**Hand-over after the customer visit: crawling target bug**

The customer sells an infrared toy pistol online and wants something livelier to shoot at than a card. They need a crawling toy beetle that takes the hit, shows it, recovers and crawls on. Children of eight and up will play with it on kitchen floors and short carpet. They plan 100,000 a year. It is a cheap product and price decides the order, but returns eat the margin: bugs dead out of the box, snapped legs and jammed drives.

What they ask for:

- It crawls at 80 mm/s or more on a hard floor. It needn't steer.
- When hit, it throws itself onto its back within a second, lies still for a moment, then gets onto its feet unaided within ten seconds. If that fails it keeps trying.
- Nine minutes of play from a charge, and recharged within two hours.
- It answers the existing pistol, which sends infrared at 38 kHz, usually from above.
- It charges from the pistol set's 5 V USB lead, which ends in a two-pin plug at 1.25 mm pitch.
- The tray in the box gives it 90 mm across, 70 mm along and 50 mm in height, legs included.
- It weighs under 30 g, as it jumps near faces.
- A finger that blocks a leg must not break anything.
- It survives falls of 0.85 m onto a hard floor, in play or in the parcel.
- EN 71, ASTM F963 and IEC 62115 apply. No wires or battery within a child's reach.
- It must look like an armoured insect with a face, since the listing picture sells it.

Our side is the usual toy maker's set-up: moulding with its own toolroom, painting, metal pressing, die casting, welding and assembly lines, with outside suppliers for electronics, springs, turned parts, cells and motors.

The designer's answer:

**What a hit and a blocked leg ask for**

The bug must crawl, jump and right itself, at a low price and under 30 g. I plan on 25 g, a weight of 0.25 N. With a friction coefficient of 0.5, crawling needs only 0.12 N at the feet. The jump and a blocked leg set the harder loads.

**Design decisions**

1. **Legs that walk, not a body that vibrates.** An eccentric motor over springy feet is cheaper. It gives little help to a bug lying on its back, though, and carpet damps it. Six driven legs crawl, and the same legs can toss the bug upright.

2. **One motor for everything.** A second motor for the jump would add 2.3 g and another bridge. Forward, the motor walks the bug. In reverse, a ratchet also takes a cam along, which fires a spring lever under the belly. The motor is a coreless type, 7 mm across and 14 mm long.

3. **Stack the body.** The crank gears' teeth begin 4.4 mm from the motor's axis and the motor's radius is 3.5 mm, so a 12 mm wide cell can't lie beside it. The order upward is belly lever, motor and gears, legs, cell, board. The flip gear stands behind the cell, over the worm.

4. **A worm and two leaning banks of gears.** The worm drives a 17-tooth wheel on each side. Each wheel's 16-tooth pinion drives the middle and rear crank gears of 24 teeth, and an idler carries the motion to the front one. The reduction is 17 × 24/16 = 25.5, so 500 rpm at the cranks is 12,750 rpm at the motor.
   - The worm's lead angle is 8.9°. Greased, it passes an estimated 58% and can be driven back, so a pushed foot turns the motor, except near the ends of its sweep, where the crank is at dead centre. There is no slip clutch. A much finer lead would reduce more in one step but could lock.
   - Running torque at the cranks is 0.25 × 25.5 × 0.58 = 3.7 N mm. If one middle foot does all the pushing, its crank needs about 0.5 N mm: 0.12 N × 16.1/8.5 × 2.2 mm.

5. **Lift from a 12° tilt.** Each leg has an eye on a crank pin of 2.2 mm throw and a slot on a fixed guide pin. In a flat bank the feet would only scrub to and fro. With the banks rising outward by 12°, the 4.4 mm stroke lifts the leg by 4.4 × sin 12° = 0.9 mm. The slow inner part of the turn is the push. Neighbouring legs run about a third of a turn apart, and the two sides half a turn.

6. **Spikes and speed for righting.** A righting arm with a tilt sensor needs another drive path. Instead the middle legs carry spikes up to 44 mm above the floor, well over the 31.5 mm crest. After the pause the cranks run at 1,500 rpm for ten seconds and shake the bug over. The controller repeats the sprint now and then, so it needn't know which way up it is.

7. **A cocked spring for the jump.** A spring kicks with the same energy whatever the cell's charge, so a torsion spring of 0.5 mm music wire stores it.
   - The torque falls from 17 to 7 N mm over 45°, so the energy is 12 × 0.785 = 9.4 mJ. I expect about 13 mJ to turn the bug too far.
   - The lever's tip is 33 mm from its pivot and starts with 17/33 = 0.5 N, twice the weight.
   - The cam runs at 17 × 34/10 = 57.8 to 1. Winding takes 9.4 mJ over 215° (3.75 rad), a mean of 2.5 N mm. I estimate a peak of 5 N mm greased and 9 dry, against some 20 at stall.
   - The cam parks anywhere on a 72° dwell. A Hall switch under the board sees its magnet there.

8. **Three chassis mouldings.** Gears and legs are two moving layers, and each needs a floor and a lid. The belly cover carries the walking gears' axles. The lower frame is the gear plate, under which the gears run and on which the legs slide. The upper frame holds the legs down with 0.12 mm of play and carries cell and board. All three are polycarbonate, for falls. The guide pins stand in the lower frame and enter slots in the deck above, so they are held at both ends against the fore-and-aft push of the legs.

9. **A shell that comes off with one screw.** It is ABS, which takes paint and fine detail. Four tabs centre it. A dark lens in the back leads infrared down to the receiver. The charging socket stands in a window and the power switch has a cap at the right rear.

10. **Power.** The cell is lithium polymer, 45 mAh, 25C, with a protection circuit. It can give 25 × 0.045 = 1.1 A, and a stall takes about 1 A at 3.7 V, but 1.1 A at a full cell's 4.2 V. The controller cuts a stall. Charging is set to 45 mA. Two motor leads and three cell leads stay inside the body and end in keyed plugs of two and three pins, which can't be swapped.

**Making 100,000 a year**

- The plastic pieces we make ourselves are injection moulded in steel tools. The six legs share a family mould.
- The shell parts along its rim, with one slide for the face.
- The walking gears' axles and the guide pins lean by 12° and the chassis moulds open vertically. Their 16 seats are therefore drilled after moulding.
- Most gears have their gate in a 0.3 mm well, so the stub can't rub on a neighbour.
- Acetal runs against nylon at every mesh, for low wear: acetal worm, crank gears and clutch gear; nylon worm wheels, idlers and flip wheel.
- Bought: motor, cell, foam tape, connectors, switch, magnet, wave washer, 19 knurled steel pins and ten 1.4 mm screws.

**From belly to shell**

1. Press ten axles into the belly cover. Add crank gears and idlers, then the lever with its pivot and slack spring.
2. Press the worm on the motor, lay it in its cradle, add the worm wheels and grease.
3. Fit the lower frame with its guide pins. It presses the spring's fixed leg down, and the tail screw holds it.
4. Drop on the legs, then the flip wheel and the cam with its clutch, low side to the lever.
5. Close with the upper frame and drive six screws from below.
6. Fit cell and board, plug in the leads, add the shell and its screw.
7. Switch on, which cocks the lever. Test every bug for walking, flipping, righting and charging, against dead-on-arrival returns.

For service, one screw opens the shell and gives access to the plugs and the board. Two more free the board, and the cell lies under it.

**Check against the brief**

- Tray: met. At most 81 mm of 90 across the feet, about 60 of 70 long, 44 of 50 high.
- Mass under 30 g: not shown yet. The 25 g is a budget; the pieces' masses must be added up.
- Crawling at 80 mm/s: to be tested; I estimate 110. The front feet sweep about 10 mm and the middle ones 13, so some always slip.
- Short carpet: to be tested, also for fluff that jams the gears by way of the leg windows and belly slot. With 0.9 mm of lift the feet may drag; the cranks then need more throw or tilt.
- On its back within a second: to be tested. The kick itself should take about 50 ms. The legs then run backward while the lever is wound in again, and only after that does the bug lie still.
- Upright within ten seconds: to be tested. Soft floors may need several sprints. A bug already on its feet dashes about until the sprint ends.
- Nine minutes: to be tested. 45 mAh at an estimated 250 mA gives 10.8.
- Charge within two hours: to be tested. 45 mAh at 45 mA takes an hour, plus the taper.
- Pistol: open. The receiver has its place under the lens, but a 38 kHz type must still be chosen; range to be tested.
- Charging lead: two pins at 1.25 mm, as asked. The customer must still tell us the plug's make and polarity.
- Blocked leg: to be tested. I estimate that under 1 N at a foot turns the motor in mid-sweep. For dead centre, the strength of leg and pins must be worked out.
- Falls and toy standards: to be tested. The magnet is small enough to swallow, so the shell must stay shut after the drops.
- Wires and cell out of reach: met, behind screws.
- Armoured look with a face: met by the shell and spikes.
- Price: not costed, which must be done before tools are ordered. The many small gears and drilled seats are what walking costs over vibrating.

Weak spots still open: the parked spring always loads the plastic, which may creep, so a rib carries its push into the gear plate. The lasting stress in rib, lever and cam must be worked out. The plugs are rated 1 A, less than a stall on a full cell, so the controller must limit the current or the plugs must be larger.

design.py (build123d, millimetres) builds the pieces and their assembly, and ends with product, the parts list, where each made piece names the folder of its shop programs. Its other words: bodies: what moves as one, the first standing still; joins: how the copies of a body hold; joints: a tree, each at 0 in the pose drawn; holds_by: the pair that keeps a setting, or hand, or load; stops: copies that meet at the end of a range; loops: pins that close a linkage; couples: gears, screws, belts and cables; followers: pushed along until they touch; springs: their two ends; cables: drawn only; order: each copy with the way it comes from, and how far; show: about six seconds of the product at work; along: threaded on before the wire is fixed; pushed: stays until it is moved on; yearly: how many are made in a year; spec: the ratings, loads, sizes and flows of such a product; aside: pushed off its place meanwhile; drives: what moves each axis; balances: it walks, flies, swims or balances. Part 1 of 2:

FILE: design.py
"""Crawling target beetle for an infrared toy pistol.

The nose points to -y and +x is its left side. One motor walks it: a worm turns six cranks, which lie in a shallow V, so each
leg is lifted as it is pushed out. In reverse a ratchet takes a snail cam along, and the belly lever throws the bug over.
It walks with the cranks at 500 rpm. After a hit it lies still, and then runs them at 1500 rpm until its spikes have tossed it on its feet.
"""
from functools import cache
from math import acos, asin, atan2, cos, degrees, hypot, pi, radians, sin, sqrt, tan

from build123d import *


ON_FLOOR = (Align.CENTER, Align.CENTER, Align.MIN)
SIDES = (1, -1)  # left, right
WALL = 1.2
DRAFT = 1
GAP = 0.1  # running gap between faces
PLAY = 0.12  # of a moulded bore on a steel pin
GEAR_PLAY = 0.07  # the same where it sets a gear's mesh
LEAD_IN = 0.2
TIP_ROOM = 0.25  # round a gear's teeth

# The two banks of gears. u runs outward along a bank from the motor's axis, w is square to it.
MOTOR_Z = 11.5
BANK_TILT = 12
LEG_PITCH = 14.2
MIDDLE_Y = 2.4
LEG_Y = {"front": MIDDLE_Y - LEG_PITCH, "middle": MIDDLE_Y, "rear": MIDDLE_Y + LEG_PITCH}
IDLER_Y, WHEEL_Y = MIDDLE_Y - LEG_PITCH / 2, MIDDLE_Y + LEG_PITCH / 2
GUIDE_U = {"front": 15.3, "middle": 15.8, "rear": 15.3}
GAIT = {"front": 130, "middle": 250, "rear": 10}  # left cranks, from straight out; the right ones are half a turn on
WHEEL_MARK = {1: 0, -1: 4}  # which tooth of each worm wheel lies in the worm

# Walking gear, 25.5 to 1. Worm, teeth, axles, cam and leg arms are greased with silicone-PTFE grease, which polycarbonate bears.
# Greased, the worm's 8.9 degree lead passes 58% and doesn't lock: a push of under 1 N on a foot turns the motor, and nothing breaks.
MODULE, PRESSURE_ANGLE, BACKLASH = 0.4, 20, 0.08
CRANK_TEETH, PINION_TEETH, IDLER_TEETH = 24, 16, 14
WORM_MODULE, WHEEL_TEETH, WHEEL_TIP = 0.5, 17, 4.6  # the wheels' tips are cut short
WORM_R, WORM_LEAD, WORM_Y, WORM_LENGTH = 1.6, pi * WORM_MODULE, 6.5, 5.5
WHEEL_R, CRANK_TIP = WORM_MODULE * WHEEL_TEETH / 2, MODULE * (CRANK_TEETH + 2) / 2
WHEEL_U = WORM_R + WHEEL_R
CRANK_U = WHEEL_U + sqrt((MODULE * (CRANK_TEETH + PINION_TEETH) / 2) ** 2 - (LEG_PITCH / 2) ** 2)
IDLER_U = CRANK_U - sqrt((MODULE * (CRANK_TEETH + IDLER_TEETH) / 2) ** 2 - (LEG_PITCH / 2) ** 2)
FACE = 1.4  # width of the teeth
SPUR_W, CRANK_SEAT_W = -2.2, -1.2  # underside of the spur gears; a crank gear is hollow up to its seat
THROW, CRANK_PIN_D = 2.2, 1.8
CRANK_HUB_R = MODULE * (CRANK_TEETH + PINION_TEETH) / 2 - WHEEL_TIP - TIP_ROOM
AXLE_D, AXLE_W, AXLE_LENGTH, AXLE_BOSS_R = 1.5, -4.1, 5, 1.7
AXLE_BORE = AXLE_D + GEAR_PLAY
GUIDE_D, GUIDE_W, GUIDE_LENGTH, GUIDE_FLOOR_W = 1, 0, 4.5, -0.6
ARM, ARM_PLAY = 2.3, 0.12  # a leg's root arm, between the gear plate and the deck
PLATE_W, SILL_W, DECK = -0.2, 1.05, 1.2  # gear plate from, to; thickness of the deck
DECK_W = SILL_W + ARM + ARM_PLAY
MOTOR_D, MOTOR_LENGTH, MOTOR_Y, SHAFT_D, SHAFT_LENGTH = 7, 14, 5.2, 0.8, 6.5

# Flip gear, 57.8 to 1
FLIP_MODULE, FLIP_PINION_TEETH, CLUTCH_TEETH, PINION_SHIFT, FLIP_FACE = 0.3, 10, 34, 0.3, 1
CROSS_Z = MOTOR_Z + WHEEL_U
CAM_Y = WHEEL_Y + FLIP_MODULE * (FLIP_PINION_TEETH + CLUTCH_TEETH) / 2
CROSS_D, CROSS_LENGTH, CHEEK_X, CHEEK, BAY_Y = 1, 10, 3.3, 1.1, (4.65, 18.2)  # the cheeks carry both cross axles
CROSS_BORE = CROSS_D + GEAR_PLAY
BAY_X = CROSS_LENGTH / 2 + GAP
BUTTRESS = (4.2, 6.1), (14.6, 23.2), (13.3, 15.6)  # x, y and z of the rib from the left cheek to the rear peg's socket
CLUTCH_X = (-CHEEK_X, -3.1, -2.5, -2.1, -1.1)  # end of the hub, back of the web, start of the teeth, floor of the cup, its rim, which the lever's tail passes
RATCHET_TEETH, RATCHET_R, RATCHET_RAMP = 5, (3.2, 3.9), 26
PAWL_R, PAWL_LENGTH, PAWL_SLIDE, PAWL_SPARE, FLATS = 2.7, 6.8, 0.42, 0.18, 2.1  # the ramps push it across by its slide; its slot has some to spare
CAM_X, CAM_HUB_R, CAM_R, CAM_DWELL, CAM_RISE = (0.85, 2.45), 1.5, (1.55, 5.4), 36, 215  # it is parked anywhere within the dwell, either way
WASHER_D, WASHER_STRIP, WASHER_FITTED, WASHER_FREE = (1.1, 2.8), 0.03, 0.3, 0.55
MAGNET_D, MAGNET_LENGTH, MAGNET_R, SENSOR_X = 1.5, 1, 3.2, 4.1
PIVOT_Y, PIVOT_Z, PIVOT_D, PIVOT_X, PIVOT_LENGTH = 20.8, 11.8, 1.5, -2.6, 8
TAIL, FOLLOWER_R, KICK = 4.9, 0.8, 45
LUG, LUG_ANGLE, STOP_X = (2.85, 4), -10, (-1.3, 0.75)  # the lug's flat meets the stop between these radii
# The spring stores 9.4 mJ over the kick, which is half a somersault. With 13 the bug may turn too far and land on its feet.
WIRE, COIL_R, COIL_PITCH, COIL_TURNS, PRELOAD = 0.5, 1.25, 0.52, 5, 76

# Pin gates on faces that run close past another piece lie in a well, which takes their stub: place on the piece and diameter
GATES = {"Crank gear": ((-3.2, 0), 0.6), "Worm wheel": ((2.2, 0), 0.6), "Flip wheel": ((1.8, 0), 0.6), "Clutch gear": ((3, 0), 0.6), "Belly lever": ((-3, -2.3), 1.1)}
WELL_DEPTH, WELL_MARGIN = 0.3, 0.3

# Belly lever (y, z)
LEVER, LEVER_HUB_R, LEVER_HEAD, LEVER_HEAD_R = 1.4, 1.7, (-10.3, 5.8), 1.9
LEVER_OUTLINE = [(-10.3, 7.6), (-9.2, 4.4), (-7.5, 5.4), (15.3, 5.4), (19.2, 7.4), (21.8, 9.3), (19.6, 12.8), (16.2, 11.6), (12.6, 8.7), (6, 7.6), (-8.6, 7.45)]
LUG_BACK = [(21.4, 9.1), (22.6, 9.2), (24.6, 10.4)]
SLOT_Y = (-12.7, 25.1)

# Chassis: the left half of each outline (x, y), and the line (y, z) on which the shell sits
BELLY_SEAM, FRAME_SEAM, LEDGE_Z, BOSS_TOP = 12.3, 17.2, (20.8, 21.6), 21.8
OUTLINE = [(12.7, -21.7), (14.2, -17.6), (16.5, -14), (16.5, -9.6), (14.9, -7.2), (16.1, -4), (17, -0.6), (17, 5.2), (16.3, 8.2),
           (16.3, 12), (16.6, 14), (16.6, 18.9), (14.7, 21.8), (10.8, 24), (5.5, 26.2), (2, 26.7)]
UPPER_OUTLINE = [*OUTLINE[:2], (16.2, -14), (16.2, -9.6), (14.6, -7.2), (15.5, -4), (16.5, -0.6), (16.5, 5.2), (15.2, 8.2), (15.2, 12), (15.8, 14), (15.8, 17.6), (13.2, 21), *OUTLINE[-3:]]
RIM = [(12.4, -21.5), (13.5, -18), (15.6, -13.3), (15.6, -12.1), (13, -6.3), (13.2, -3.9), (13.6, 3), (14.5, 7.6), (14.3, 14), (12.9, 19.6), (10.4, 22.8), (5.3, 25.8), (2, 26.4)]
RIM_LINE = [(-21.8, 19.4), (-20.3, 20.6), (-12.8, 22.3), (-6.3, 23.9), (-3.9, 22.7), (5.2, 22.7), (5.8, 22.3), (7.6, 22.2), (15, 22), (19.6, 22.3), (22.4, 23), (24.6, 21.2), (28, 20.4)]
WINDOW = 6.8  # length of a leg's window
# Belly: y, height and half width of the bottom, the chine's x and z, half width at the seam
HULL = [(-23.4, 10, 7, 9, 10.3, 10.4), (-20, 9.6, 7, 10.2, 10.1, 12.3), (-12, 7.7, 6.5, 10.3, 9, 14.3), (-4, 7.3, 6.5, 10.3, 8.9, 14.6),
        (17, 7.3, 6.5, 10.3, 8.9, 14.6), (22.5, 9, 5, 8, 9.8, 11.5), (25.9, 11.1, 2.5, 3.8, 11.4, 5)]
BRIM = [(10.9, 1.7), (11.4, 0.6), (BELLY_SEAM - 0.3, 0.4), (BELLY_SEAM, 0.4)]  # height, inset, to house the gears
CHIN_Y, CHIN_Z = OUTLINE[0][1] - 0.05, 10.9
PRONG, PRONG_Z = [(8.6, -16.5), (10.9, -16.5), (10.7, -22), (9.6, -25), (7.6, -26.8), (6.9, -26.4), (8.2, -24.4), (8.4, -22.5)], 9.7
MOUTH = [(3.1, CHIN_Z), (1.8, 13.2)]
PAN_R, PAN_W, BUMP_R, BUMP_W = 6.45, -3.6, (2.1, 1.3), -4.95
BULGE_X, BULGE_Y, BULGE_Z, BULGE_R = 11, (-7.6, -1.8), 10.6, 1.2  # on the flank, between the front and the middle pan
PILASTER_WIDTH, PILASTER_Z, PILASTER = 2.4, 13.3, 0.35  # under each leg's window
CHANNEL_X, CHANNEL_Y = 15.55, (-5, -2.4)  # in the wall, beside the frame screws
BACKING_X, BACKING_Y = (14.5, 15.8), (-4.4, -1.3)  # keeps the wall whole behind each channel
# Screws for plastics, 1.4
SCREW_PILOT, SCREW_CLEAR, SCREW_HEAD_ROOM, BOSS_R = 1.1, 1.55, 3, 1.6
LONG_SCREWS = [(s * x, y) for x, y in ((5.7, -18.6), (12.9, WHEEL_Y)) for s in SIDES]
FRAME_SCREWS = [(s * 12.9, -4.2) for s in SIDES]
TAIL_SCREW = (-5.2, 23.3)  # holds the lower frame against the lever's spring and blow
LONG_SEAT, FRAME_SEAT, SEAT, SHORT_LENGTH, LONG_LENGTH = 12, 15.4, 1.1, 5, 9
TAIL_SEAT = BELLY_SEAM - SEAT
PEGS, PEG_D, PEG = [(-9.9, -19.6), (7.5, 23.3)], 1.2, 1.5

# Shell
SHELL = 1.4
# Flanks: y, half width at the rim, the shoulder's x and z
FLANK = [(-24.2, 11.5, 10.2, 21), *((y, x, *shoulder) for (x, y), shoulder in zip(RIM, (
    (10.8, 22.2), (10.8, 24.2), (10.7, 26.6), (10.7, 27), (10.3, 28.9), (10.5, 28.3), (10.8, 28.1), (11, 28), (11, 27.4), (9.7, 26.2), (7.6, 25), (4, 23), (1.5, 22.5))))]
# Forehead, a gable: y, height of the ridge, slope to the sides. The last row lies behind the crest.
FOREHEAD = [(-24.3, 22, 0.11), (-21.7, 23.9, 0.17), (-18.4, 26.7, 0.25), (-16, 28.6, 0.31), (-13, 30, 0.32), (-9, 30.9, 0.28), (-5.6, 31.5, 0.24), (-2.6, 29.5, 0.19)]
BACK = [(-5, 30), (1, 29.9), (7, 29.7), (13, 29.2), (18, 28.2), (22, 26.2), (25, 23.4), (27, 20.2)]  # y, height in the middle
BACK_FALL = 4.4  # at 16.5 from the middle
BASIN, BASIN_DEPTH = [(1.2, 8.4), (3.7, 4.2), (7.2, 3.9), (8.9, 6.2), (9.1, 14), (8, 21.5)], 0.9
# Abdomen, an arch: y, half width, height at the sides and in the middle
ABDOMEN = [(5.2, 3, 28, 28.6), (8, 6, 27.5, 29.7), (12, 7.9, 26.9, 29.9), (16, 8.8, 26, 29.4), (20, 9, 24.8, 28.5), (23, 8.4, 22.8, 26.8), (25.9, 5.5, 19.8, 22.4)]
# Nose hood: y, half width at the foot and at the top, height
HOOD = [(-25.2, 4.9, 3.3, 22.2), (-23, 4.9, 2.9, 24.9), (-20.5, 4.4, 1.9, 27.4), (-18, 3.6, 0.8, 29.1), (-15, 2.6, 0.4, 30.1), (-12, 2, 0.3, 30.1)]
HOOD_RECESS, HOOD_DEPTH = [(2.7, -25.6), (2.3, -23), (1.5, -20.6), (0.8, -19)], 0.8
KEEL, KEEL_WIDTH = [(-24, 13.6), (-25.3, 13.6), (-26.3, 15.3), (-27.2, 21.6), (-24, 25), (-21, 27.6), (-18.4, 28.7), (-18.4, 26.5), (-24, 21)], 1.2
NOSE = [(3.2, -24.5), (2.9, -25), (0.3, -25.9)]
MASK = [(2, 13.4), (3.3, 11), (9.3, 11), (12.2, 13.6), (12.6, 17.3), (12.2, 19.3), (10.6, 21.2), (7, 21.8)]
MASK_Y, MASK_POCKET = (-24.6, -23.7, RIM_LINE[0][0]), 9.7
EYE_X, EYE_Z = 7.1, 16.1
EYE = [(2.75, 0.5), (2.95, 0.5), (3.05, 0.95), (3.45, 0.95), (3.6, 0.4), (4.15, 0.35), (4.35, -0.2)]  # radius, height over the face
EYE_CROWN, BEAD, BEAD_WIDTH = 1.15, 0.35, 0.7
BROW, LIP = [(3, 21.1), (7.6, 21.1), (9.8, 20.4), (10.9, 19.1)], [(1.8, 14.6), (3.3, 12.1), (4.2, 12)]  # beads on the face (x, z)
GROOVE, CHEVRON_Y, SEGMENT_Y = 0.35, (-10.3, -8.7, -7.1), (13, 15.8, 21.6)
VENT_X, VENT_Y, VENT = 5.5, -11.8, (5.4, 1)
SCOOP_R, SCOOP_ANGLES, SCOOP_WIDTH, SCOOP = 4.3, (42, 68), 1.7, 0.65  # two, round the back of the top screw
# Facets that break the shoulder, before the wing's seam and at the wing's tip: y, a point (x, z) of the facet, its slope, and how far it runs inward
FACETS = ([(-5.8, 10.5, 29, 50, 2.5), (4.6, 11.65, 25.9, 50, 3), (6.6, 11.2, 28.1, 50, 2.5)], [(16.2, 10.6, 27.1, 38, 1.7), (19.6, 11, 24.8, 38, 2.2), (22.6, 10.4, 23.6, 38, 2)])
WING_SEAM = [(8.6, 5.6), (15, 7.7), (15, 8.1), (8.6, 6)]
TOP_SCREW_Y, TOP_SEAT, POST_TOP = 4.4, 28.9, 27.7
TAB_Y = (0, 12.5)
LENS_Y, LENS_R, LENS_STEM_R, LENS_Z = 19.2, 1.8, 1.4, (25.8, 28, 29.4)

# Electrics
BOARD = [(7, -10.2), (10.6, -5.8), (10.6, 12.5), (10.2, 17.5), (8.6, 20), (4.6, 22.4)]
BOARD_Z, BOARD_T, BOARD_HOLE = 23.4, 0.8, 1.7
BOARD_TOP = BOARD_Z + BOARD_T
BOARD_SCREWS, BOARD_RESTS = [(s * 8, WHEEL_Y) for s in SIDES], [(s * 8.6, -4.4) for s in SIDES]
WIRE_D, WIRE_BEND = 0.6, 2.4
# JST SH side-entry headers: x of the middle and number of pins; the mouth faces the nose
HEADERS, HEADER_MOUTH, HEADER_DEPTH, HEADER_HEIGHT, HEADER_PITCH = {"Cell": (2.95, 3), "Motor": (-3.45, 2)}, -9.45, 4.25, 2.9, 1
PLUG_IN, PLUG_OUT, PLUG_Z = 3.2, 1.8, (0.35, 2.25)
SOCKET, SOCKET_AT, SOCKET_PITCH, SOCKET_PIN_Y = (4.25, 3.2, 4.2), (7.7, -1.4), 1.25, -0.45  # Molex PicoBlade 53047-0210; its pins stand off the middle
# The switch lies along the right rear facet of the rim: the facet's angle, and the switch's middle along it and toward it
SWITCH, SWITCH_ANGLE, SWITCH_AT, KNOB, SWITCH_TRAVEL = (6.7, 2.6, 1.4), 30, (4.8, 19.85), (1.3, 2.5, 0.8), 1.5
SWITCH_PEGS, SWITCH_PEG, SWITCH_PEG_HOLE = [(s * 1.5, 0) for s in SIDES], (0.75, 0.5), 0.9  # MSK12C02: its two locating pegs, across and high, and their holes
CAP, CAP_FROM, CAP_TAB = (3, 4.3, 2.4), 2, (0.7, 1.6, 1)  # its tab: from and to along the cap, and depth
CELL, CELL_Y, CELL_BED, TAPE = (12, 18, 4), -6.8, 17.7, (9, 14, 0.5)
DECK_Y = (-16.4, 21)

# Legs, from the eye: rows of height, inner and outer edge, and width
ARM_WIDTH, ARM_LENGTH, GUIDE_SLOT = 3.5, 12.4, GUIDE_D + PLAY
EYE_R, EYE_BORE = 1.95, CRANK_PIN_D + PLAY
LEG_W = (SILL_W + DECK_W) / 2
RAKE_FROM = -1.3
SHORT_BLADE = [(-11.5, 15.6, 18.4, 2.9), (-5, 14, 18.1, 3.9), (-1.8, 13.3, 17.7, 3.7)]
SHORT_KNEE = [(-2.7, 13.3, 18.1, 4.1), (RAKE_FROM, 11.7, 17.9, 4.1), (0.2, 11.4, 17.1, 4.1), (1.4, 11.9, 16.3, 3.9), (2, 13.1, 16.3, 3.6)]
SHORT_SPIKE = [(1, 13.2, 15.9, 3.4), (6, 14.6, 16.8, 2.6), (10.2, 16, 17.4, 1.6), (10.7, 16.3, 17.2, 1.1)]
SHORT_BARB = [(-12.4, 15.9, 16.6, 0.8), (-10, 14.5, 16.6, 1.5), (-9.2, 13.9, 14.7, 0.9)]
FRONT_LEG = dict(station="front", foot=(-18.75, 17.9), rake=-0.49, lean=0, blade=SHORT_BLADE, knee=SHORT_KNEE, spike=SHORT_SPIKE, barb=SHORT_BARB, knuckle=(16.3, 0.3, 1.3))
MIDDLE_LEG = dict(
    station="middle", foot=(-20.55, 24.6), rake=0.2, lean=0, knuckle=(23.2, 5.6, 1.5),
    blade=[(-14, 22.9, 25.2, 2.8), (-8, 22.1, 25.3, 3.6), (-2, 21.5, 25.2, 3.9), (2.6, 21.3, 24.8, 3.5)],
    knee=[(1.6, 21.1, 25.2, 3.9), (3.2, 19.3, 25.1, 4.1), (4.4, 18.2, 24.6, 4.1), (6.6, 18.6, 23.6, 4.1), (7.3, 19.6, 23.5, 3.9)],
    spike=[(6, 19.4, 23, 3.7), (12.4, 21.8, 24.7, 3.5), (18.4, 24.8, 26.8, 2.6), (21.6, 26.7, 28.3, 2), (22.1, 27.2, 28.2, 1.5)],
    barb=[(-11.6, 22.7, 23.4, 0.8), (-9, 21.1, 23.2, 1.5), (-8.3, 20.6, 21.4, 0.9)],
    strut=[(11, -1.05), (12.3, -1.05), (18.4, 3.2), (20.4, 3.4), (20.4, 6.4), (18.3, 6.7), (11.6, 1.05), (11, 1.05)])
RIGHT_REAR_LEG = dict(FRONT_LEG, station="rear", foot=(-19.15, 18.1), rake=0.6, lean=-0.09)
# The left rear spike is taller than the right.
LEFT_REAR_LEG = dict(RIGHT_REAR_LEG, spike=[(1, 13.2, 16, 3.5), (6, 14.6, 17.5, 3.1), (11, 16.4, 18.8, 2.5), (15.7, 18.8, 20.4, 1.8), (16.2, 19.3, 20.3, 1.3)])


# ---- Places

def polar(r, angle, centre=(0, 0)):
    return centre[0] + r * cos(radians(angle)), centre[1] + r * sin(radians(angle))


def bearing(a, b):
    return degrees(atan2(b[1] - a[1], b[0] - a[0]))


def along(line, at):
    """The second value of a polyline where its first is `at`."""
    (a, u), (b, v) = next((pair for pair in zip(line, line[1:]) if at <= pair[1][0]), line[-2:])
    return u + (v - u) * (at - a) / (b - a)


def bank(side, u, y, w):
    return Pos(0, y, MOTOR_Z) * Rot(0, -side * BANK_TILT, 0) * Pos(side * u, 0, w)


def across(y, z, x=0):
    """A place whose z runs across the body, for what turns about x."""
    return Plane(origin=(x, y, z), x_dir=(0, 1, 0), z_dir=(1, 0, 0)).location


def lengthwise(y):
    return Pos(0, y, MOTOR_Z) * Rot(-90, 0, 0)


def meshed(angle, teeth, own_teeth, direction, near=0):
    """The angle nearest `near` at which a gear, lying in `direction` from its mate, has a gap for the mate's tooth."""
    step = 360 / own_teeth
    own = direction + 180 + step / 2 - (angle - direction) * teeth / own_teeth
    return own + round((near - own) / step) * step


def on_worm(round_worm):
    """How far a wheel's tooth stands off the line of centres, for a wheel at that angle round the worm."""
    off = (WORM_Y + WORM_LEAD * (round_worm / 360 + 0.5) - WHEEL_Y) % WORM_LEAD - WORM_LEAD / 2
    return degrees(off / WHEEL_R)


@cache
def timing(side):
    """The angles of one bank's gears."""
    at = {k: (side * CRANK_U, y) for k, y in LEG_Y.items()}
    wheel, idler = (side * WHEEL_U, WHEEL_Y), (side * IDLER_U, IDLER_Y)
    aim = {k: a if side > 0 else -a for k, a in GAIT.items()}
    turn = {"wheel": 180 - on_worm(-BANK_TILT) if side > 0 else on_worm(BANK_TILT - 180)}
    turn["wheel"] += WHEEL_MARK[side] * 360 / WHEEL_TEETH
    for k in ("middle", "rear"):
        turn[k] = meshed(turn["wheel"], PINION_TEETH, CRANK_TEETH, bearing(wheel, at[k]), aim[k])
    turn["idler"] = meshed(turn["middle"], CRANK_TEETH, IDLER_TEETH, bearing(at["middle"], idler))
    turn["front"] = meshed(turn["idler"], IDLER_TEETH, CRANK_TEETH, bearing(idler, at["front"]), aim["front"])
    return turn


def crank_place(station, side):
    return bank(side, CRANK_U, LEG_Y[station], 0) * Rot(0, 0, timing(side)[station])


def leg_place(station, side):
    x, v = polar(THROW, timing(side)[station], (side * CRANK_U, 0))
    swing = bearing((x, v), (side * GUIDE_U[station], 0)) + (0 if side > 0 else 180)
    return bank(side, side * x, LEG_Y[station] + v, LEG_W) * Rot(0, 0, swing)


def switch_place(slid=0):
    return Rot(0, 0, SWITCH_ANGLE) * Pos(SWITCH_AT[0] + slid, SWITCH_AT[1], BOARD_Z - SWITCH[2] / 2)


PIVOT, CAM = (PIVOT_Y, PIVOT_Z), (CAM_Y, CROSS_Z)
CAM_REACH = hypot(CAM_Y - PIVOT_Y, CROSS_Z - PIVOT_Z)
PARKED = CAM_R[1] + FOLLOWER_R
TAIL_ANGLE = bearing(PIVOT, CAM) - degrees(acos((CAM_REACH ** 2 + TAIL ** 2 - PARKED ** 2) / (2 * CAM_REACH * TAIL)))
CAM_ANGLE = bearing(CAM, polar(TAIL, TAIL_ANGLE, PIVOT))
FLIP_ANGLE = on_worm(-90) - 90
CLUTCH_ANGLE = meshed(FLIP_ANGLE, FLIP_PINION_TEETH, CLUTCH_TEETH, 0, CAM_ANGLE - 180 / CLUTCH_TEETH)  # a ratchet tooth stands just behind the pawl
STOP_FACE = [polar(r, LUG_ANGLE + KICK, PIVOT) for r in (LUG[0], LUG[1] + 0.2)]
# The spring's fixed leg bears up under the left cheek, the other lies behind the lever's follower.
FIXED_LEG, FIXED_ANGLE, MOVING_LEG = 4.5, 180, 5
MOVING_ANGLE = TAIL_ANGLE - degrees(asin((COIL_R + FOLLOWER_R + WIRE / 2) / TAIL))
COIL_ANGLE = 360 * COIL_TURNS + 180 + FIXED_ANGLE - MOVING_ANGLE
SPRING_X = CAM_X[0] + WIRE / 2
SPRING_WIDTH = COIL_PITCH * COIL_ANGLE / 360
FIXED_TIP = polar(FIXED_LEG, FIXED_ANGLE, polar(COIL_R, FIXED_ANGLE - 90, PIVOT))
MOVING_TIP = polar(MOVING_LEG, MOVING_ANGLE, polar(COIL_R, MOVING_ANGLE + 90, PIVOT))
SADDLES = [(-2.5, -1), (4.6, 5.85)]
COIL_ROOM = (CHEEK_X, SADDLES[1][0]), (BAY_Y[1], BUTTRESS[1][1] + 0.2), (BELLY_SEAM, PIVOT_Z + COIL_R + WIRE / 2 + TIP_ROOM)  # x, y and z, under the buttress


# ---- Shapes that several pieces use

def whole(half):
    """A symmetric outline from its left half."""
    return [*half, *((-x, y) for x, y in reversed(half))]


def inset(points, by):
    """A counter-clockwise outline with each side moved inward."""
    moved = []
    for a, b, c in zip([points[-1], *points], points, [*points[1:], points[0]]):
        into, out = bearing(a, b), bearing(b, c)
        half = ((out - into + 180) % 360 - 180) / 2
        moved.append(polar(by / cos(radians(half)), into + half + 90, b))
    return moved


def lofted(sections, ruled=True):
    """A solid through (plane, corners) sections."""
    with BuildPart() as solid:
        for plane, corners in sections:
            with BuildSketch(plane):
                Polygon(*corners, align=None)
        loft(ruled=ruled)
    return solid.part


def stacked(half, *levels):
    """A solid through one symmetric outline at several (height, inset)."""
    return lofted([(Plane.XY.offset(z), inset(whole(half), by)) for z, by in levels])


def station(y):
    return Plane.XZ.offset(-y)


def slab(plane, corners, amount, both=False):
    with BuildPart() as solid:
        with BuildSketch(plane):
            Polygon(*corners, align=None)
        extrude(amount=amount, both=both, dir=plane.z_dir)
    return solid.part


def rib(x, y, z, draft=DRAFT):
    """A block between pairs of x, y and z, which narrows from the first z to the second."""
    (x0, x1), (y0, y1) = sorted(x), sorted(y)
    corners = [(x0, y0), (x1, y0), (x1, y1), (x0, y1)]
    if not draft:
        return slab(Plane.XY.offset(z[0]), corners, z[1] - z[0])
    return lofted([(Plane.XY.offset(z[0]), corners), (Plane.XY.offset(z[1]), inset(corners, abs(z[1] - z[0]) * tan(radians(draft))))])


def post(places, r, z, draft=DRAFT):
    """Round posts, or core pins, of radius r at the second z; they thicken toward the first."""
    height = abs(z[1] - z[0])
    radii = (r + height * tan(radians(draft)), r)[::1 if z[1] > z[0] else -1]
    with BuildPart() as solid:
        with Locations(*((x, y, min(z)) for x, y in places)):
            Cone(*radii, height, align=ON_FLOOR) if draft else Cylinder(r, height, align=ON_FLOOR)
    return solid.part


def leaning(places, r, w):
    """Cylinders square to both banks at (u, y), between two w."""
    with BuildPart() as solid:
        with Locations(*(bank(s, u, y, w[0]) for s in SIDES for u, y in places)):
            Cylinder(r, w[1] - w[0], align=ON_FLOOR)
    return solid.part


def bore(d, z, lead=0.15):
    """A hole between two z, with a lead-in at the first."""
    way = 1 if z[1] > z[0] else -1
    with BuildPart() as hole:
        with BuildSketch(Plane.XZ):
            Polygon((0, z[0]), (d / 2 + lead, z[0]), (d / 2, z[0] + way * lead), (d / 2, z[1]), (0, z[1]), align=None)
        revolve(axis=Axis.Z)
    return hole.part


def gate_well(name, face, up):
    """The well round a piece's gate, in a face that looks up (1) or down (-1)."""
    at, d = GATES[name]
    return post([at], d / 2 + WELL_MARGIN, (face + up * GAP, face - up * WELL_DEPTH), 15)


def seat_depth(d, w):
    """Of a drilled seat's full diameter, when the chamfered end of its pin bottoms in the drill's point at the second w."""
    return w[0] - w[1] - 0.06 * d


def pin_seats(places, d, w):
    """Blind, countersunk holes square to both banks at (u, y), drilled down from the first w."""
    depth = seat_depth(d, w)
    with BuildPart() as hole:
        with BuildSketch(Plane.XZ):
            Polygon((0, 0), (d / 2 + LEAD_IN, 0), (d / 2, -LEAD_IN), (d / 2, -depth), (0, -depth - 0.3 * d), align=None)
        revolve(axis=Axis.Z)
    return [bank(s, u, y, w[0]) * hole.part for s in SIDES for u, y in places]


def height(x, w):
    return MOTOR_Z + abs(x) * tan(radians(BANK_TILT)) + w / cos(radians(BANK_TILT))


def vee(w0, w1, x=20, y=(-30, 30)):
    """What lies between two w over both banks."""
    corners = [(a, height(a, w0)) for a in (-x, 0, x)] + [(a, height(a, w1)) for a in (x, 0, -x)]
    return slab(station(y[1]), corners, y[1] - y[0])


def under_rim():
    return slab(Plane.YZ, [*RIM_LINE, (RIM_LINE[-1][0], 5), (RIM_LINE[0][0], 5)], 20, both=True)


def leg_windows():
    with BuildPart() as solid:
        for y in LEG_Y.values():
            add(vee(SILL_W, DECK_W, y=(y - WINDOW / 2, y + WINDOW / 2)))
        Box(24, 60, 60, mode=Mode.SUBTRACT)
    return solid.part


def motor_room(r=(MOTOR_D + PLAY) / 2, y=(MOTOR_Y - MOTOR_LENGTH - GAP, MOTOR_Y + GAP)):
    with BuildPart() as solid:
        with Locations(lengthwise(y[0])):
            Cylinder(r, y[1] - y[0], align=ON_FLOOR)
    return solid.part


def worm_wheel_room():
    return leaning([(WHEEL_U, WHEEL_Y)], WHEEL_TIP + TIP_ROOM, (-FACE / 2 - TIP_ROOM, SILL_W - GAP))


def notch(y, z, d, x):
    """An open bearing for a cross axle, with a lead-in."""
    with BuildPart() as solid:
        with BuildSketch(Plane.YZ.offset(x[0])):
            with Locations((y, z)):
                Circle(d / 2)
                Polygon(*whole([(d / 2, 0), (d / 2, 0.25), (d / 2 + 0.2, 0.6), (d / 2 + 0.2, 2)]), align=None)
        extrude(amount=x[1] - x[0])
    return solid.part


CRANKS, PINIONS = [(CRANK_U, y) for y in LEG_Y.values()], [(IDLER_U, IDLER_Y), (WHEEL_U, WHEEL_Y)]
AXLES = CRANKS + PINIONS
AXLE_SEATS = ((CRANKS, CRANK_SEAT_W - 0.05), (PINIONS, SPUR_W - 0.05))  # with the top of their bosses
GUIDES = [(GUIDE_U[k], y) for k, y in LEG_Y.items()]


def guide_places(w):
    """Where the guide pins' axes pass the level w, in plan."""
    return [(bank(s, u, y, w).position.X, y) for s in SIDES for u, y in GUIDES]


GUIDE_SOCKETS = guide_places(DECK_W + 0.4)


# ---- Shell

def flanks(wall=0):
    sections = []
    for y, rim, x, z in FLANK[bool(wall):]:
        foot = along(RIM_LINE, max(y, RIM_LINE[0][0])) + 0.5
        over = (x + (x - rim) * 0.3, z + (z - foot) * 0.3)
        thin = min(wall, rim / 3)
        half = [(rim - thin + 0.05, 17 - wall), (rim - thin, foot - thin / 3), (over[0] - thin * 0.8, over[1] - thin * 0.7), (over[0] * 0.8 - thin * 0.6, 34)]
        y = max(y - 0.3, MASK_Y[2]) if wall and y < -21 else y - wall * max(0, min(1, (y - 18) / 8))
        sections.append((station(y), whole(half)))
    return lofted(sections)


def forehead(wall=0):
    def gable(y, z, slope):
        top = z - wall * (1.3 if y < -15 else 1.1)
        with BuildSketch(station(y)) as section:
            Polygon(*whole([(17, 10), (17, top - 17 * slope)])[:2], (0, top), (-17, top - 17 * slope), (-17, 10), align=None)
            fillet(section.vertices().sort_by(Axis.Y)[-1], 4)
        return section.sketch

    with BuildPart() as solid:
        loft([gable(*row) for row in FOREHEAD[:-1]])
        loft([gable(*row) for row in FOREHEAD[-2:]], ruled=True)
    return solid.part


def arched(rows):
    """A smooth solid through arches (y, half width, height at the sides, height in the middle)."""
    with BuildPart() as solid:
        for y, half, side, top in rows:
            with BuildSketch(station(y)):
                with BuildLine():
                    ThreePointArc((half, side), (0, top), (-half, side))
                    Polyline((-half, side), (-half - 0.3, 10), (half + 0.3, 10), (half, side))
                make_face()
        loft()
    return solid.part


def back(down=0, short=0):
    """The back, lowered by `down`, its tail drawn in by `short`."""
    return arched([(y - short * max(0, y - 13) / 14, 16.5, z - BACK_FALL - down, z - down) for y, z in BACK])


def hood(down=0):
    return lofted([(station(y), whole([(foot + 0.1, z - 5.5 - down), (foot, z - 3.2 - down), (top, z - down)])) for y, foot, top, z in HOOD], ruled=False)


def facet(rows, side):
    """What a facet takes off the shoulder."""
    sections = []
    for y, x, z, slope, inward in rows:
        (x0, z0), (x1, z1) = ((x + run, z - run * tan(radians(slope))) for run in (-inward, 3.5))
        sections.append((station(y), [(side * x0, z0), (side * x1, z1), (side * x1, 34), (side * (x0 - 0.5), 34)]))
    return lofted(sections)


@cache
def carapace():
    """The shell's outer form, without the face."""
    with BuildPart() as basin:
        add(stacked(BASIN, (24, 0.5), (31, -0.3)))
        add(back(BASIN_DEPTH), mode=Mode.SUBTRACT)
    with BuildPart() as solid:
        add(back())
        add(basin.part, mode=Mode.SUBTRACT)
        add(arched(ABDOMEN))
        add(forehead())
        add(flanks(), mode=Mode.INTERSECT)
        add([facet(rows, s) for rows in FACETS for s in SIDES], mode=Mode.SUBTRACT)
    return solid.part


@cache
def shell_room(wall=SHELL):
    with BuildPart() as solid:
        add(back(wall * 1.45, wall / 2))
        add(forehead(wall))
        add(flanks(wall), mode=Mode.INTERSECT)
        add(rib((wall - MASK_POCKET, MASK_POCKET - wall), (MASK_Y[0] + wall * 0.9, -20), (9, 22 - wall)))
        # Room over the board's tail and over the receiver
        more = SHELL - wall
        add(stacked(BOARD[2:], (BOARD_Z - 2, -0.4 - more), (BOARD_TOP + 0.3 + more, -0.25 - more)))
        add(rib((-2.7 - more, 2.7 + more), (LENS_Y - 5, LENS_Y + 2.4 + more), (BOARD_Z, LENS_Z[0] + more), 3))
    return solid.part


def face():
    with BuildPart() as solid:
        add(lofted([(station(y), inset(whole(MASK), by)) for y, by in zip(MASK_Y, (0.6, 0.08, 0))]))
        for s in SIDES:
            centre = Plane(origin=(s * EYE_X, MASK_Y[0], EYE_Z), x_dir=(1, 0, 0), z_dir=(0, 0, -1))
            with BuildSketch(centre):
                with BuildLine():
                    RadiusArc((0, EYE_CROWN), EYE[0], (EYE[0][0] ** 2 + (EYE_CROWN - EYE[0][1]) ** 2) / (2 * (EYE_CROWN - EYE[0][1])))
                    Polyline(*EYE, (0, EYE[-1][1]), (0, EYE_CROWN))
                make_face()
            revolve(axis=Axis(centre.origin, (0, 1, 0)))
        for line, depth in ((BROW, 0.5), (whole(BROW)[len(BROW):], 0.5), (whole(LIP[::-1]), 0.85)):
            with BuildSketch(station(MASK_Y[0] + depth)):
                with BuildLine():
                    FilletPolyline(*line, radius=0.8 if line[0][1] < EYE_Z else 4)
                    offset(amount=BEAD_WIDTH / 2)
                make_face()
            extrude(amount=depth + BEAD, dir=(0, -1, 0))
        add(lofted([(Plane.XY.offset(z), whole([(x * k, y + (1 - k) * 0.5) for x, y in reversed(NOSE)] + [(NOSE[0][0] * k, -24)])) for z, k in ((14.6, 0.45), (21.7, 1))]))
    return solid.part


def shell_grooves():
    with BuildPart() as solid:
        with BuildSketch(Plane.XY.offset(21)):
            for y in CHEVRON_Y:
                Polygon((0, y - 0.4), (3.6, y - 0.9), (3.9, y - 0.5), (3.6, y - 0.1), (0, y + 0.4), (-3.6, y - 0.1), (-3.9, y - 0.5), (-3.6, y - 0.9), align=None)
            for y in SEGMENT_Y:
                Polygon((0, y), (7.6, y + 0.9), (7.6, y + 1.4), (0, y + 0.5), (-7.6, y + 1.4), (-7.6, y + 0.9), align=None)
            with Locations(*((s * VENT_X, VENT_Y) for s in SIDES)):
                SlotOverall(*VENT, rotation=90)
            Polygon(*WING_SEAM, align=None)
            Polygon(*whole(WING_SEAM)[len(WING_SEAM):], align=None)
        extrude(amount=12)
        add(carapace().moved(Pos(0, 0, -GROOVE)), mode=Mode.SUBTRACT)
    return solid.part


def scoops():
    with BuildPart() as solid:
        with BuildSketch(Plane.XY.offset(27)):
            with Locations((0, TOP_SCREW_Y)):
                for start, end in (SCOOP_ANGLES, (180 - SCOOP_ANGLES[1], 180 - SCOOP_ANGLES[0])):
                    SlotArc(Edge.make_circle(SCOOP_R, start_angle=start, end_angle=end), SCOOP_WIDTH)
        extrude(amount=4)
        add(arched(ABDOMEN).moved(Pos(0, 0, -SCOOP)), mode=Mode.SUBTRACT)
    return solid.part


def switch_notch(up=1):
    """Room for the switch's cap, cut up into the shell or down into the upper frame."""
    half = (CAP[0] + SWITCH_TRAVEL) / 2 + 0.3
    return switch_place() * rib((-half, half), (CAP_FROM - 0.4, 8), (-up * 4, up * (CAP[2] / 2 + 0.15)), 1.5)


def make_shell():
    with BuildPart() as recess:
        add(stacked(HOOD_RECESS, (20, 0.15), (30, -0.1)))
        add(hood(HOOD_DEPTH), mode=Mode.SUBTRACT)
        add(rib((-5, 5), (-27, -17), (18, 21.75), 0), mode=Mode.SUBTRACT)
    with BuildPart() as shell:
        add(carapace())
        add(shell_grooves(), mode=Mode.SUBTRACT)
        add(scoops(), mode=Mode.SUBTRACT)
        add(face())
        add(hood() & rib((-6, 6), (-26, -11), (21.3, 32), 0))
        add(recess.part, mode=Mode.SUBTRACT)
        add(slab(Plane.YZ, KEEL, KEEL_WIDTH / 2, both=True))
        add(shell_room(), mode=Mode.SUBTRACT)
        add(under_rim(), mode=Mode.SUBTRACT)
        # Tabs that centre it in the upper frame
        for s in SIDES:
            for y in TAB_Y:
                x, z = along([(b, a) for a, b in RIM], y), along(RIM_LINE, y)
                add(slab(station(y), [(s * (x - a), z + b) for a, b in ((2.7, -1.2), (1.7, -1.2), (WALL + 0.2, -0.6), (WALL + 0.2, 0.1), (0.8, 0.1), (2.6, 3.2))], 0.6, both=True))
        # Seat of the top screw
        top = [(0, TOP_SCREW_Y)]
        add(post(top, 2.2, (TOP_SEAT, POST_TOP)))
        add(post(top, SCREW_HEAD_ROOM / 2, (32, TOP_SEAT)), mode=Mode.SUBTRACT)
        add(post(top, SCREW_CLEAR / 2, (26, 30), 0), mode=Mode.SUBTRACT)
        # Bevelled window of the charging socket
        (x, y), (a, b) = SOCKET_AT, (SOCKET[0] / 2 + 0.2, SOCKET[1] / 2 + 0.2)
        add(lofted([(Plane.XY.offset(z), [(x - a - k, y - b - k / 3), (x + a, y - b - k / 3), (x + a, y + b + k / 3), (x - a - k, y + b + k / 3)])
                    for z, k in ((25, 0), (28.7, 0), (30.2, 1.5))]), mode=Mode.SUBTRACT)
        add(post([(0, LENS_Y)], LENS_R + PLAY / 2, (LENS_Z[1], 31), 0), mode=Mode.SUBTRACT)
        add(post([(0, LENS_Y)], LENS_STEM_R + PLAY / 2, (24, 30), 0), mode=Mode.SUBTRACT)
        add(switch_notch(), mode=Mode.SUBTRACT)
    return shell.part


def make_lens():
    """The dark dome that leads infrared light down to the receiver."""
    stem, top = LENS_Z[0] - LENS_Z[1], LENS_Z[2] - LENS_Z[1]
    with BuildPart() as lens:
        with BuildSketch(Plane.XZ):
            with BuildLine():
                Polyline((0, top), (0, stem), (LENS_STEM_R - 0.2, stem), (LENS_STEM_R, stem + 0.3), (LENS_STEM_R, 0), (LENS_R, 0), (LENS_R, top - 1))
                RadiusArc((LENS_R, top - 1), (0, top), -(LENS_R ** 2 + 1) / 2)
            make_face()
        revolve(axis=Axis.Z)
    return lens.part


# ---- Chassis

def hull(wall=0, top=BELLY_SEAM):
    sections = []
    for row in HULL:
        y, bottom, flat, chine, z, wide = row
        y += wall * (2.4 if row is HULL[0] else -1.6 if row is HULL[-1] else -0.35 if y > 15 else 0.3)
        lift = wall * (0.6 if row in (HULL[0], HULL[-1]) else 1)
        half = [(flat - wall * 0.2, bottom + lift), (chine - wall * 0.5, z + lift * 0.9), (wide - wall * 1.5, BELLY_SEAM)]
        sections.append((station(y), whole(half + [(half[-1][0], top)] * (top > BELLY_SEAM))))
    return lofted(sections)


def belly_moulding():
    gear_room = leaning(CRANKS, CRANK_TIP + TIP_ROOM, (SPUR_W - 0.3, 3))
    with BuildPart() as pans:
        add(leaning(CRANKS, PAN_R, (PAN_W, 1)))
        fillet([e for e in pans.edges().filter_by(GeomType.CIRCLE) if e.arc_center.Z < MOTOR_Z], 1)
        add(stacked(OUTLINE, (8, 1.9), (BELLY_SEAM - 0.4, 0.55)), mode=Mode.INTERSECT)
    with BuildPart() as bulge:
        with Locations(Pos(0, sum(BULGE_Y) / 2, BULGE_Z) * Rot(90, 0, 0)):
            Cylinder(BULGE_R, BULGE_Y[1] - BULGE_Y[0])
        fillet(bulge.edges().filter_by(GeomType.CIRCLE), BULGE_R - 0.2)
    with BuildPart() as cradle:
        for y in ((MOTOR_Y - MOTOR_LENGTH - 1.1, MOTOR_Y - MOTOR_LENGTH + 1), (MOTOR_Y - 1.5, MOTOR_Y + 1.1)):
            add(rib((-3.4, 3.4), y, (8, 10.2)))
        add(rib((-4.6, 4.6), (-0.95, 0.35), (8, MOTOR_Z - 0.5)))
        add(motor_room(WORM_R + WORM_MODULE + TIP_ROOM, (MOTOR_Y - 1, WORM_Y + 1)), mode=Mode.SUBTRACT)
        # Fences that keep the motor's leads off the front gears
        for s in SIDES:
            add(rib((s * 1.9, s * 3.1), (-15.4, MOTOR_Y - MOTOR_LENGTH - 2.2), (8.4, 13.2)) & hull(0.3, 14))
    with BuildPart() as bosses:
        for places, w in AXLE_SEATS:
            with Locations(*(bank(s, u, y, w) * Rot(180, 0, 0) for s in SIDES for u, y in places)):
                Cone(AXLE_BOSS_R, AXLE_BOSS_R + 1, 4, align=ON_FLOOR)
        add(hull(0.3, 14), mode=Mode.INTERSECT)
    with BuildPart() as belly:
        add(hull())
        add([slab(Plane.XY.offset(PRONG_Z), [(s * x, y) for x, y in PRONG], BELLY_SEAM - 0.5 - PRONG_Z) for s in SIDES])
        add(rib((-15, 15), (-28, CHIN_Y), (CHIN_Z, 14), 0), mode=Mode.SUBTRACT)
        add(stacked(OUTLINE, *BRIM))
        add(pans.part)
        add([bulge.part.moved(Pos(s * BULGE_X, 0, 0)) for s in SIDES])
        add(slab(station(CHIN_Y), whole([(MOUTH[0][0], CHIN_Z - 0.5), *MOUTH]), 2.3))
        # The bumps on the flanks, in which the cranks' axles end
        with Locations(*(bank(s, u, y, PAN_W + 0.2) * Rot(180, 0, 0) for s in SIDES for u, y in CRANKS)):
            Cone(*BUMP_R, PAN_W + 0.2 - BUMP_W, align=ON_FLOOR)
        add(hull(WALL, 14), mode=Mode.SUBTRACT)
        add(gear_room, mode=Mode.SUBTRACT)
        add(bosses.part)
        add(cradle.part)
        add(motor_room(), mode=Mode.SUBTRACT)
        # Boss of the tail screw, and saddles of the lever's pivot
        add(post([TAIL_SCREW], 2.3, (9, BELLY_SEAM)) & hull(0.3, 14) - gear_room)
        for x in SADDLES:
            add(rib(x, (PIVOT_Y - 1.6, PIVOT_Y + 1.7), (8.5, BELLY_SEAM)) & hull(0.3, 14) - gear_room)
            add(notch(PIVOT_Y, PIVOT_Z, PIVOT_D + PLAY, (x[0] - 0.3, x[1] + 0.2)), mode=Mode.SUBTRACT)
        add(rib((-LEVER / 2 - 0.15, LEVER / 2 + 0.15), SLOT_Y, (5, 14), 0), mode=Mode.SUBTRACT)
        # Screw seats, the driver's way to the frame screws, and pegs
        add(post(LONG_SCREWS, 2.6, (8, BELLY_SEAM)) & hull(0.3, 14) - gear_room)
        add(post(LONG_SCREWS, 2.1, (BELLY_SEAM - 0.5, LONG_SEAT + SEAT)) - worm_wheel_room())
        add(post(LONG_SCREWS, SCREW_HEAD_ROOM / 2, (7, LONG_SEAT), 0.6), mode=Mode.SUBTRACT)
        add(post(LONG_SCREWS, SCREW_CLEAR / 2, (10, 14), 0), mode=Mode.SUBTRACT)
        add(post(FRAME_SCREWS, SCREW_HEAD_ROOM / 2, (7, 14), 0), mode=Mode.SUBTRACT)
        add(post([TAIL_SCREW], SCREW_HEAD_ROOM / 2, (7, TAIL_SEAT), 0.6), mode=Mode.SUBTRACT)
        add(post([TAIL_SCREW], SCREW_CLEAR / 2, (10, 14), 0), mode=Mode.SUBTRACT)
        add(post(PEGS[:1], 1.2, (10.6, BELLY_SEAM)))
        add(post(PEGS, PEG_D / 2 - 0.08, (BELLY_SEAM - 0.5, BELLY_SEAM + PEG)))
    return belly.part


def make_belly_cover():
    """The axles' seats lean, so they are drilled after moulding."""
    with BuildPart() as belly:
        add(belly_moulding())
        for places, w in AXLE_SEATS:
            add(pin_seats(places, AXLE_D, (w, AXLE_W)), mode=Mode.SUBTRACT)
    return belly.part

def lower_frame_moulding():
    above = stacked(OUTLINE, (BELLY_SEAM - 1, WALL + 0.2), (FRAME_SEAM + 1, WALL - 0.05))
    below = stacked(OUTLINE, (BELLY_SEAM - 1, WALL + 0.12), (FRAME_SEAM + 1, WALL + 0.25))
    crank_x, wheel_x, idler_x = (bank(1, u, 0, w).position.X for u, w in ((CRANK_U, 0.5), (WHEEL_U, 0), (IDLER_U, 0.4)))
    with BuildPart() as openings:
        with BuildSketch(Plane.XY.offset(11)):
            Rectangle(2 * CHEEK_X + GAP, 60)
            with Locations((0, BAY_Y[1] + 5)):
                Rectangle(2 * SADDLES[1][0], 10)
            for s in SIDES:
                with Locations((s * crank_x, LEG_Y["front"])):
                    Circle(CRANK_HUB_R + 0.6)
                with Locations((s * crank_x, WHEEL_Y)):
                    SlotCenterToCenter(LEG_PITCH, 2 * CRANK_HUB_R + 1.2, rotation=90)
                with Locations((s * wheel_x / 2, WHEEL_Y)):
                    Rectangle(wheel_x + 2, 2 * WHEEL_TIP + 0.6)
                with Locations((s * idler_x, IDLER_Y)):
                    Circle(AXLE_D / 2 + 0.4)
        extrude(amount=7)
        add(above, mode=Mode.INTERSECT)
    with BuildPart() as frame:
        add(stacked(OUTLINE, (BELLY_SEAM, 0.3), (FRAME_SEAM, 0)))
        for y in LEG_Y.values():
            x = along([(b, a) for a, b in OUTLINE], y)
            add([rib((s * (x - 0.8), s * (x + PILASTER)), (y - PILASTER_WIDTH / 2, y + PILASTER_WIDTH / 2), (FRAME_SEAM - 0.5, PILASTER_Z)) for s in SIDES])
        add(above & vee(SILL_W, 9), mode=Mode.SUBTRACT)
        add(below & vee(-5, PLATE_W), mode=Mode.SUBTRACT)
        add([rib([s * x for x in BACKING_X], BACKING_Y, (15, BELLY_SEAM)) for s in SIDES])
        add([rib((s * CHANNEL_X, s * 18), CHANNEL_Y, (11, FRAME_SEAT)) for s in SIDES], mode=Mode.SUBTRACT)
        add(openings.part, mode=Mode.SUBTRACT)
        add(leg_windows(), mode=Mode.SUBTRACT)
        # Floors under the guide pins
        add(post(guide_places(0), 1.3, (16, 13)) & vee(GUIDE_FLOOR_W - 0.6, 0.5) - leaning(CRANKS, CRANK_TIP + TIP_ROOM, (SPUR_W, GUIDE_FLOOR_W)))
        # Cheeks, which bridge the worm wheels and hold them down
        for s in SIDES:
            x = (s * CHEEK_X, s * (CHEEK_X + CHEEK))
            add(rib(x, (BAY_Y[0] - 2, BAY_Y[1]), (12, 15.2)) & vee(FACE / 2 + 0.15, 9))
            add(rib(x, (BAY_Y[0] + 0.3, BAY_Y[1]), (14.5, CROSS_Z + CROSS_D / 2), 0.6))
        for y in (WHEEL_Y, CAM_Y):
            add(notch(y, CROSS_Z, CROSS_BORE, (-BAY_X, BAY_X)), mode=Mode.SUBTRACT)
        add(slab(station(BAY_Y[1] + 1), whole([(CHEEK_X - 0.1, CROSS_Z), (CHEEK_X + 0.5, CROSS_Z + 0.8)]), 4.5), mode=Mode.SUBTRACT)  # leads the wave washer in
        add(motor_room(MOTOR_D / 2 + 0.2), mode=Mode.SUBTRACT)
        # Buttress that carries the spring's lasting push from the left cheek into the gear plate, clear of the coil and of the rear leg's eye
        add(rib(*BUTTRESS) - rib(*COIL_ROOM, 0) - leaning(CRANKS[2:], THROW + EYE_R + TIP_ROOM, (PLATE_W, DECK_W + 1)))
        # The seat of the spring's leg, the lever's stop and the caps of its pivot
        add(rib((CHEEK_X - 0.5, SADDLES[1][0]), (FIXED_TIP[0] - 0.5, BAY_Y[1] + 0.5), (11, FIXED_TIP[1] + WIRE / 2), 3), mode=Mode.SUBTRACT)
        tail, cap = OUTLINE[-1][1] - WALL + 0.3, PIVOT_Z + (PIVOT_D + PLAY) / 2
        stop = [*STOP_FACE, (tail, STOP_FACE[0][1]), (tail, FRAME_SEAM - 0.1), (tail - 2, FRAME_SEAM - 0.1), (STOP_FACE[0][0] + 0.05, 15)]
        add(slab(Plane.YZ.offset(STOP_X[0]), stop, STOP_X[1] - STOP_X[0]))
        for x in SADDLES:
            add(rib((x[0] - 0.3, x[1] + 0.2), (PIVOT_Y - 1.7, PIVOT_Y + 1.8), (11, cap), 0), mode=Mode.SUBTRACT)
            add(slab(Plane.YZ.offset(x[0]), [(PIVOT_Y - 0.4, cap), (tail - 0.2 - x[0] / 15, cap), (tail - 0.2 - x[0] / 15, cap + 1.4), (PIVOT_Y - 0.4, cap + 1.1)], 1.2))
        # Screw tubes and peg sockets
        add(post(LONG_SCREWS, 2, (LONG_SEAT + SEAT, FRAME_SEAM), 0.6) & vee(PLATE_W + 0.1, 9))
        add(post(LONG_SCREWS[2:], 1.95, (15, LONG_SEAT + SEAT), 0.6))
        add(worm_wheel_room() & post(LONG_SCREWS[2:], 2.6, (LONG_SEAT, FRAME_SEAM), 0), mode=Mode.SUBTRACT)
        add(post(LONG_SCREWS[:2], 2.9, (BELLY_SEAM, LONG_SEAT + 2 * SEAT)) & vee(PLATE_W + 0.1, 9))
        add(post(LONG_SCREWS[:2], 2.25, (11, LONG_SEAT + SEAT), 0), mode=Mode.SUBTRACT)
        add(post(LONG_SCREWS, SCREW_CLEAR / 2, (FRAME_SEAM + 1, 11), 0.6), mode=Mode.SUBTRACT)
        add(post(FRAME_SCREWS, 2.3, (14, FRAME_SEAM)) & vee(PLATE_W + 0.1, 9))
        add(post(FRAME_SCREWS, SCREW_HEAD_ROOM / 2, (13, FRAME_SEAT)), mode=Mode.SUBTRACT)
        add(post(FRAME_SCREWS, SCREW_CLEAR / 2, (14, 18), 0), mode=Mode.SUBTRACT)
        add(post([TAIL_SCREW], 1.85, (BELLY_SEAM, FRAME_SEAM - 0.1), 0.6))
        add(post([TAIL_SCREW], SCREW_PILOT / 2, (FRAME_SEAM + 1, 11), 0.55), mode=Mode.SUBTRACT)
        add(post(PEGS, 1.7, (13, FRAME_SEAM)) & vee(PLATE_W + 0.1, 9))
        add(post(PEGS, PEG_D / 2, (FRAME_SEAM + 1, 11), 0.6), mode=Mode.SUBTRACT)
    return frame.part


def make_lower_frame():
    """The middle of the chassis. Its floor is the gear plate: the gears run under it and the legs slide on it. The guide pins' seats are drilled."""
    with BuildPart() as frame:
        add(lower_frame_moulding())
        add(pin_seats(GUIDES, GUIDE_D, (SILL_W, GUIDE_W)), mode=Mode.SUBTRACT)
    return frame.part


def wheel_room():
    return slab(Plane.YZ, [(BAY_Y[0], 14), (7, 14), (7, 22.4), (5.4, 20.4), (BAY_Y[0], 18.6)], 2, both=True)


def make_upper_frame():
    """Its deck holds the legs down and carries the cell and the board."""
    inside = stacked(RIM, (14, WALL + 0.15), (25, WALL))
    screws = LONG_SCREWS + FRAME_SCREWS
    top = [(0, TOP_SCREW_Y)]
    with BuildPart() as frame:
        add(stacked(UPPER_OUTLINE, (FRAME_SEAM, 0), (LEDGE_Z[0], 0.07), (LEDGE_Z[1], 1)))
        add(stacked(RIM, (FRAME_SEAM + 1, -0.05), (25, 0.05)))
        add(under_rim(), mode=Mode.INTERSECT)
        add(stacked(UPPER_OUTLINE, (16, WALL), (20, WALL + 0.07)) & vee(0, DECK_W), mode=Mode.SUBTRACT)
        add(leg_windows(), mode=Mode.SUBTRACT)
        add(inside, mode=Mode.SUBTRACT)
        add(stacked(RIM, (14, 0.6), (25, 0.6)) & vee(DECK_W, DECK_W + DECK, y=DECK_Y))
        # Coaming round the flip gear, whose ledges shut the cross axles in
        for s in SIDES:
            add(rib((s * (BAY_X - 0.2), s * (BAY_X + WALL)), (BAY_Y[0] - 1, BAY_Y[1] + 0.2), (16, CROSS_Z + 1.7)) & vee(DECK_W + 0.2, 12))
        add(rib((-BAY_X, BAY_X), (BAY_Y[0], DECK_Y[1] + 1), (14, 20), 0) - rib((-7, 7), (BAY_Y[0], BAY_Y[1] + 1), (CROSS_Z + CROSS_BORE / 2, 21), 0), mode=Mode.SUBTRACT)
        for s in SIDES:
            add(rib((s * CHEEK_X, s * (BAY_X + 0.5)), (BAY_Y[0] + 0.2, BAY_Y[1]), (CROSS_Z + CROSS_BORE / 2, CROSS_Z + 1.7)))
        # Post of the top screw, cleared for the flip wheel
        add(post(top, BOSS_R, (15, POST_TOP), 0.6) & vee(DECK_W + 0.2, 20))
        add(wheel_room(), mode=Mode.SUBTRACT)
        add(post(top, SCREW_PILOT / 2, (POST_TOP + 1, TOP_SEAT - 5.7), 0.6), mode=Mode.SUBTRACT)
        # Trough over the motor, bed and fences of the cell
        add(motor_room(), mode=Mode.SUBTRACT)
        for s in SIDES:
            add(rib((s * 2.6, s * 3.6), (CELL_Y - 7.5, CELL_Y + 7.5), (16.5, CELL_BED)))
            add(rib((s * (CELL[0] / 2 + 0.15), s * (CELL[0] / 2 + 1.3)), (CELL_Y - 6, CELL_Y + 1), (17.3, 20.2)))
        # Bosses
        add(post(screws, BOSS_R, (FRAME_SEAM, BOSS_TOP), 0.6))
        for x, y in LONG_SCREWS[:2]:
            add(rib((x - 0.5, x + 0.5), (OUTLINE[0][1] + 0.6, DECK_Y[0] + 0.5), (FRAME_SEAM, 19.6)))
        add(post(LONG_SCREWS, SCREW_PILOT / 2, (FRAME_SEAM - 1, BOARD_Z), 0.55), mode=Mode.SUBTRACT)
        add(post(FRAME_SCREWS, SCREW_PILOT / 2, (FRAME_SEAM - 1, FRAME_SEAT + SHORT_LENGTH + 0.6), 0.6), mode=Mode.SUBTRACT)
        add(post(GUIDE_SOCKETS, 1.3, (18, 20.5)) & vee(DECK_W + 0.2, 12))
        with BuildSketch(Plane.XY.offset(17)):
            with Locations(*GUIDE_SOCKETS):
                SlotOverall(1.6, GUIDE_SLOT)
        extrude(amount=2.5, mode=Mode.SUBTRACT)
        add(post(BOARD_SCREWS, BOSS_R, (16.5, BOARD_Z)) & vee(DECK_W + 0.2, 20))
        add(post(BOARD_SCREWS, SCREW_PILOT / 2, (BOARD_Z + 1, BOARD_Z - 4.9), 0.6), mode=Mode.SUBTRACT)
        add(post(BOARD_RESTS, 0.8, (16.5, BOARD_Z)) & vee(DECK_W + 0.2, 20))
        add(switch_notch(-1), mode=Mode.SUBTRACT)
        add(post(PEGS, 1.4, (FRAME_SEAM, FRAME_SEAM + 1.4)))
        add(post(PEGS, PEG_D / 2 - 0.1, (FRAME_SEAM + 0.5, FRAME_SEAM - PEG), 3))
    return frame.part


# ---- Legs

def rake(leg, w):
    """How far the leg's middle lies behind its arm at the height w."""
    return leg["rake"] * max(0, RAKE_FROM - w) + leg["lean"] * max(0, w - 2)


def bevelled(leg, rows, ruled=False):
    """A loft through level, eight-sided sections."""
    sections = []
    for w, inner, outer, width in rows:
        u, v, a, b = (inner + outer) / 2, rake(leg, w), (outer - inner) / 2, width / 2
        sections.append((Plane.XY.offset(w), [(u + p * a, v + q * b) for p, q in whole([(0.45, -1), (1, -0.45), (1, 0.45), (0.45, 1)])]))
    return lofted(sections, ruled)


def leg_holes(leg, grow=0):
    with BuildSketch() as holes:
        Circle(EYE_BORE / 2 + grow)
        with Locations((GUIDE_U[leg["station"]] - CRANK_U, 0)):
            SlotCenterToCenter(2 * THROW + 0.2, GUIDE_SLOT + 2 * grow)
    return holes.sketch
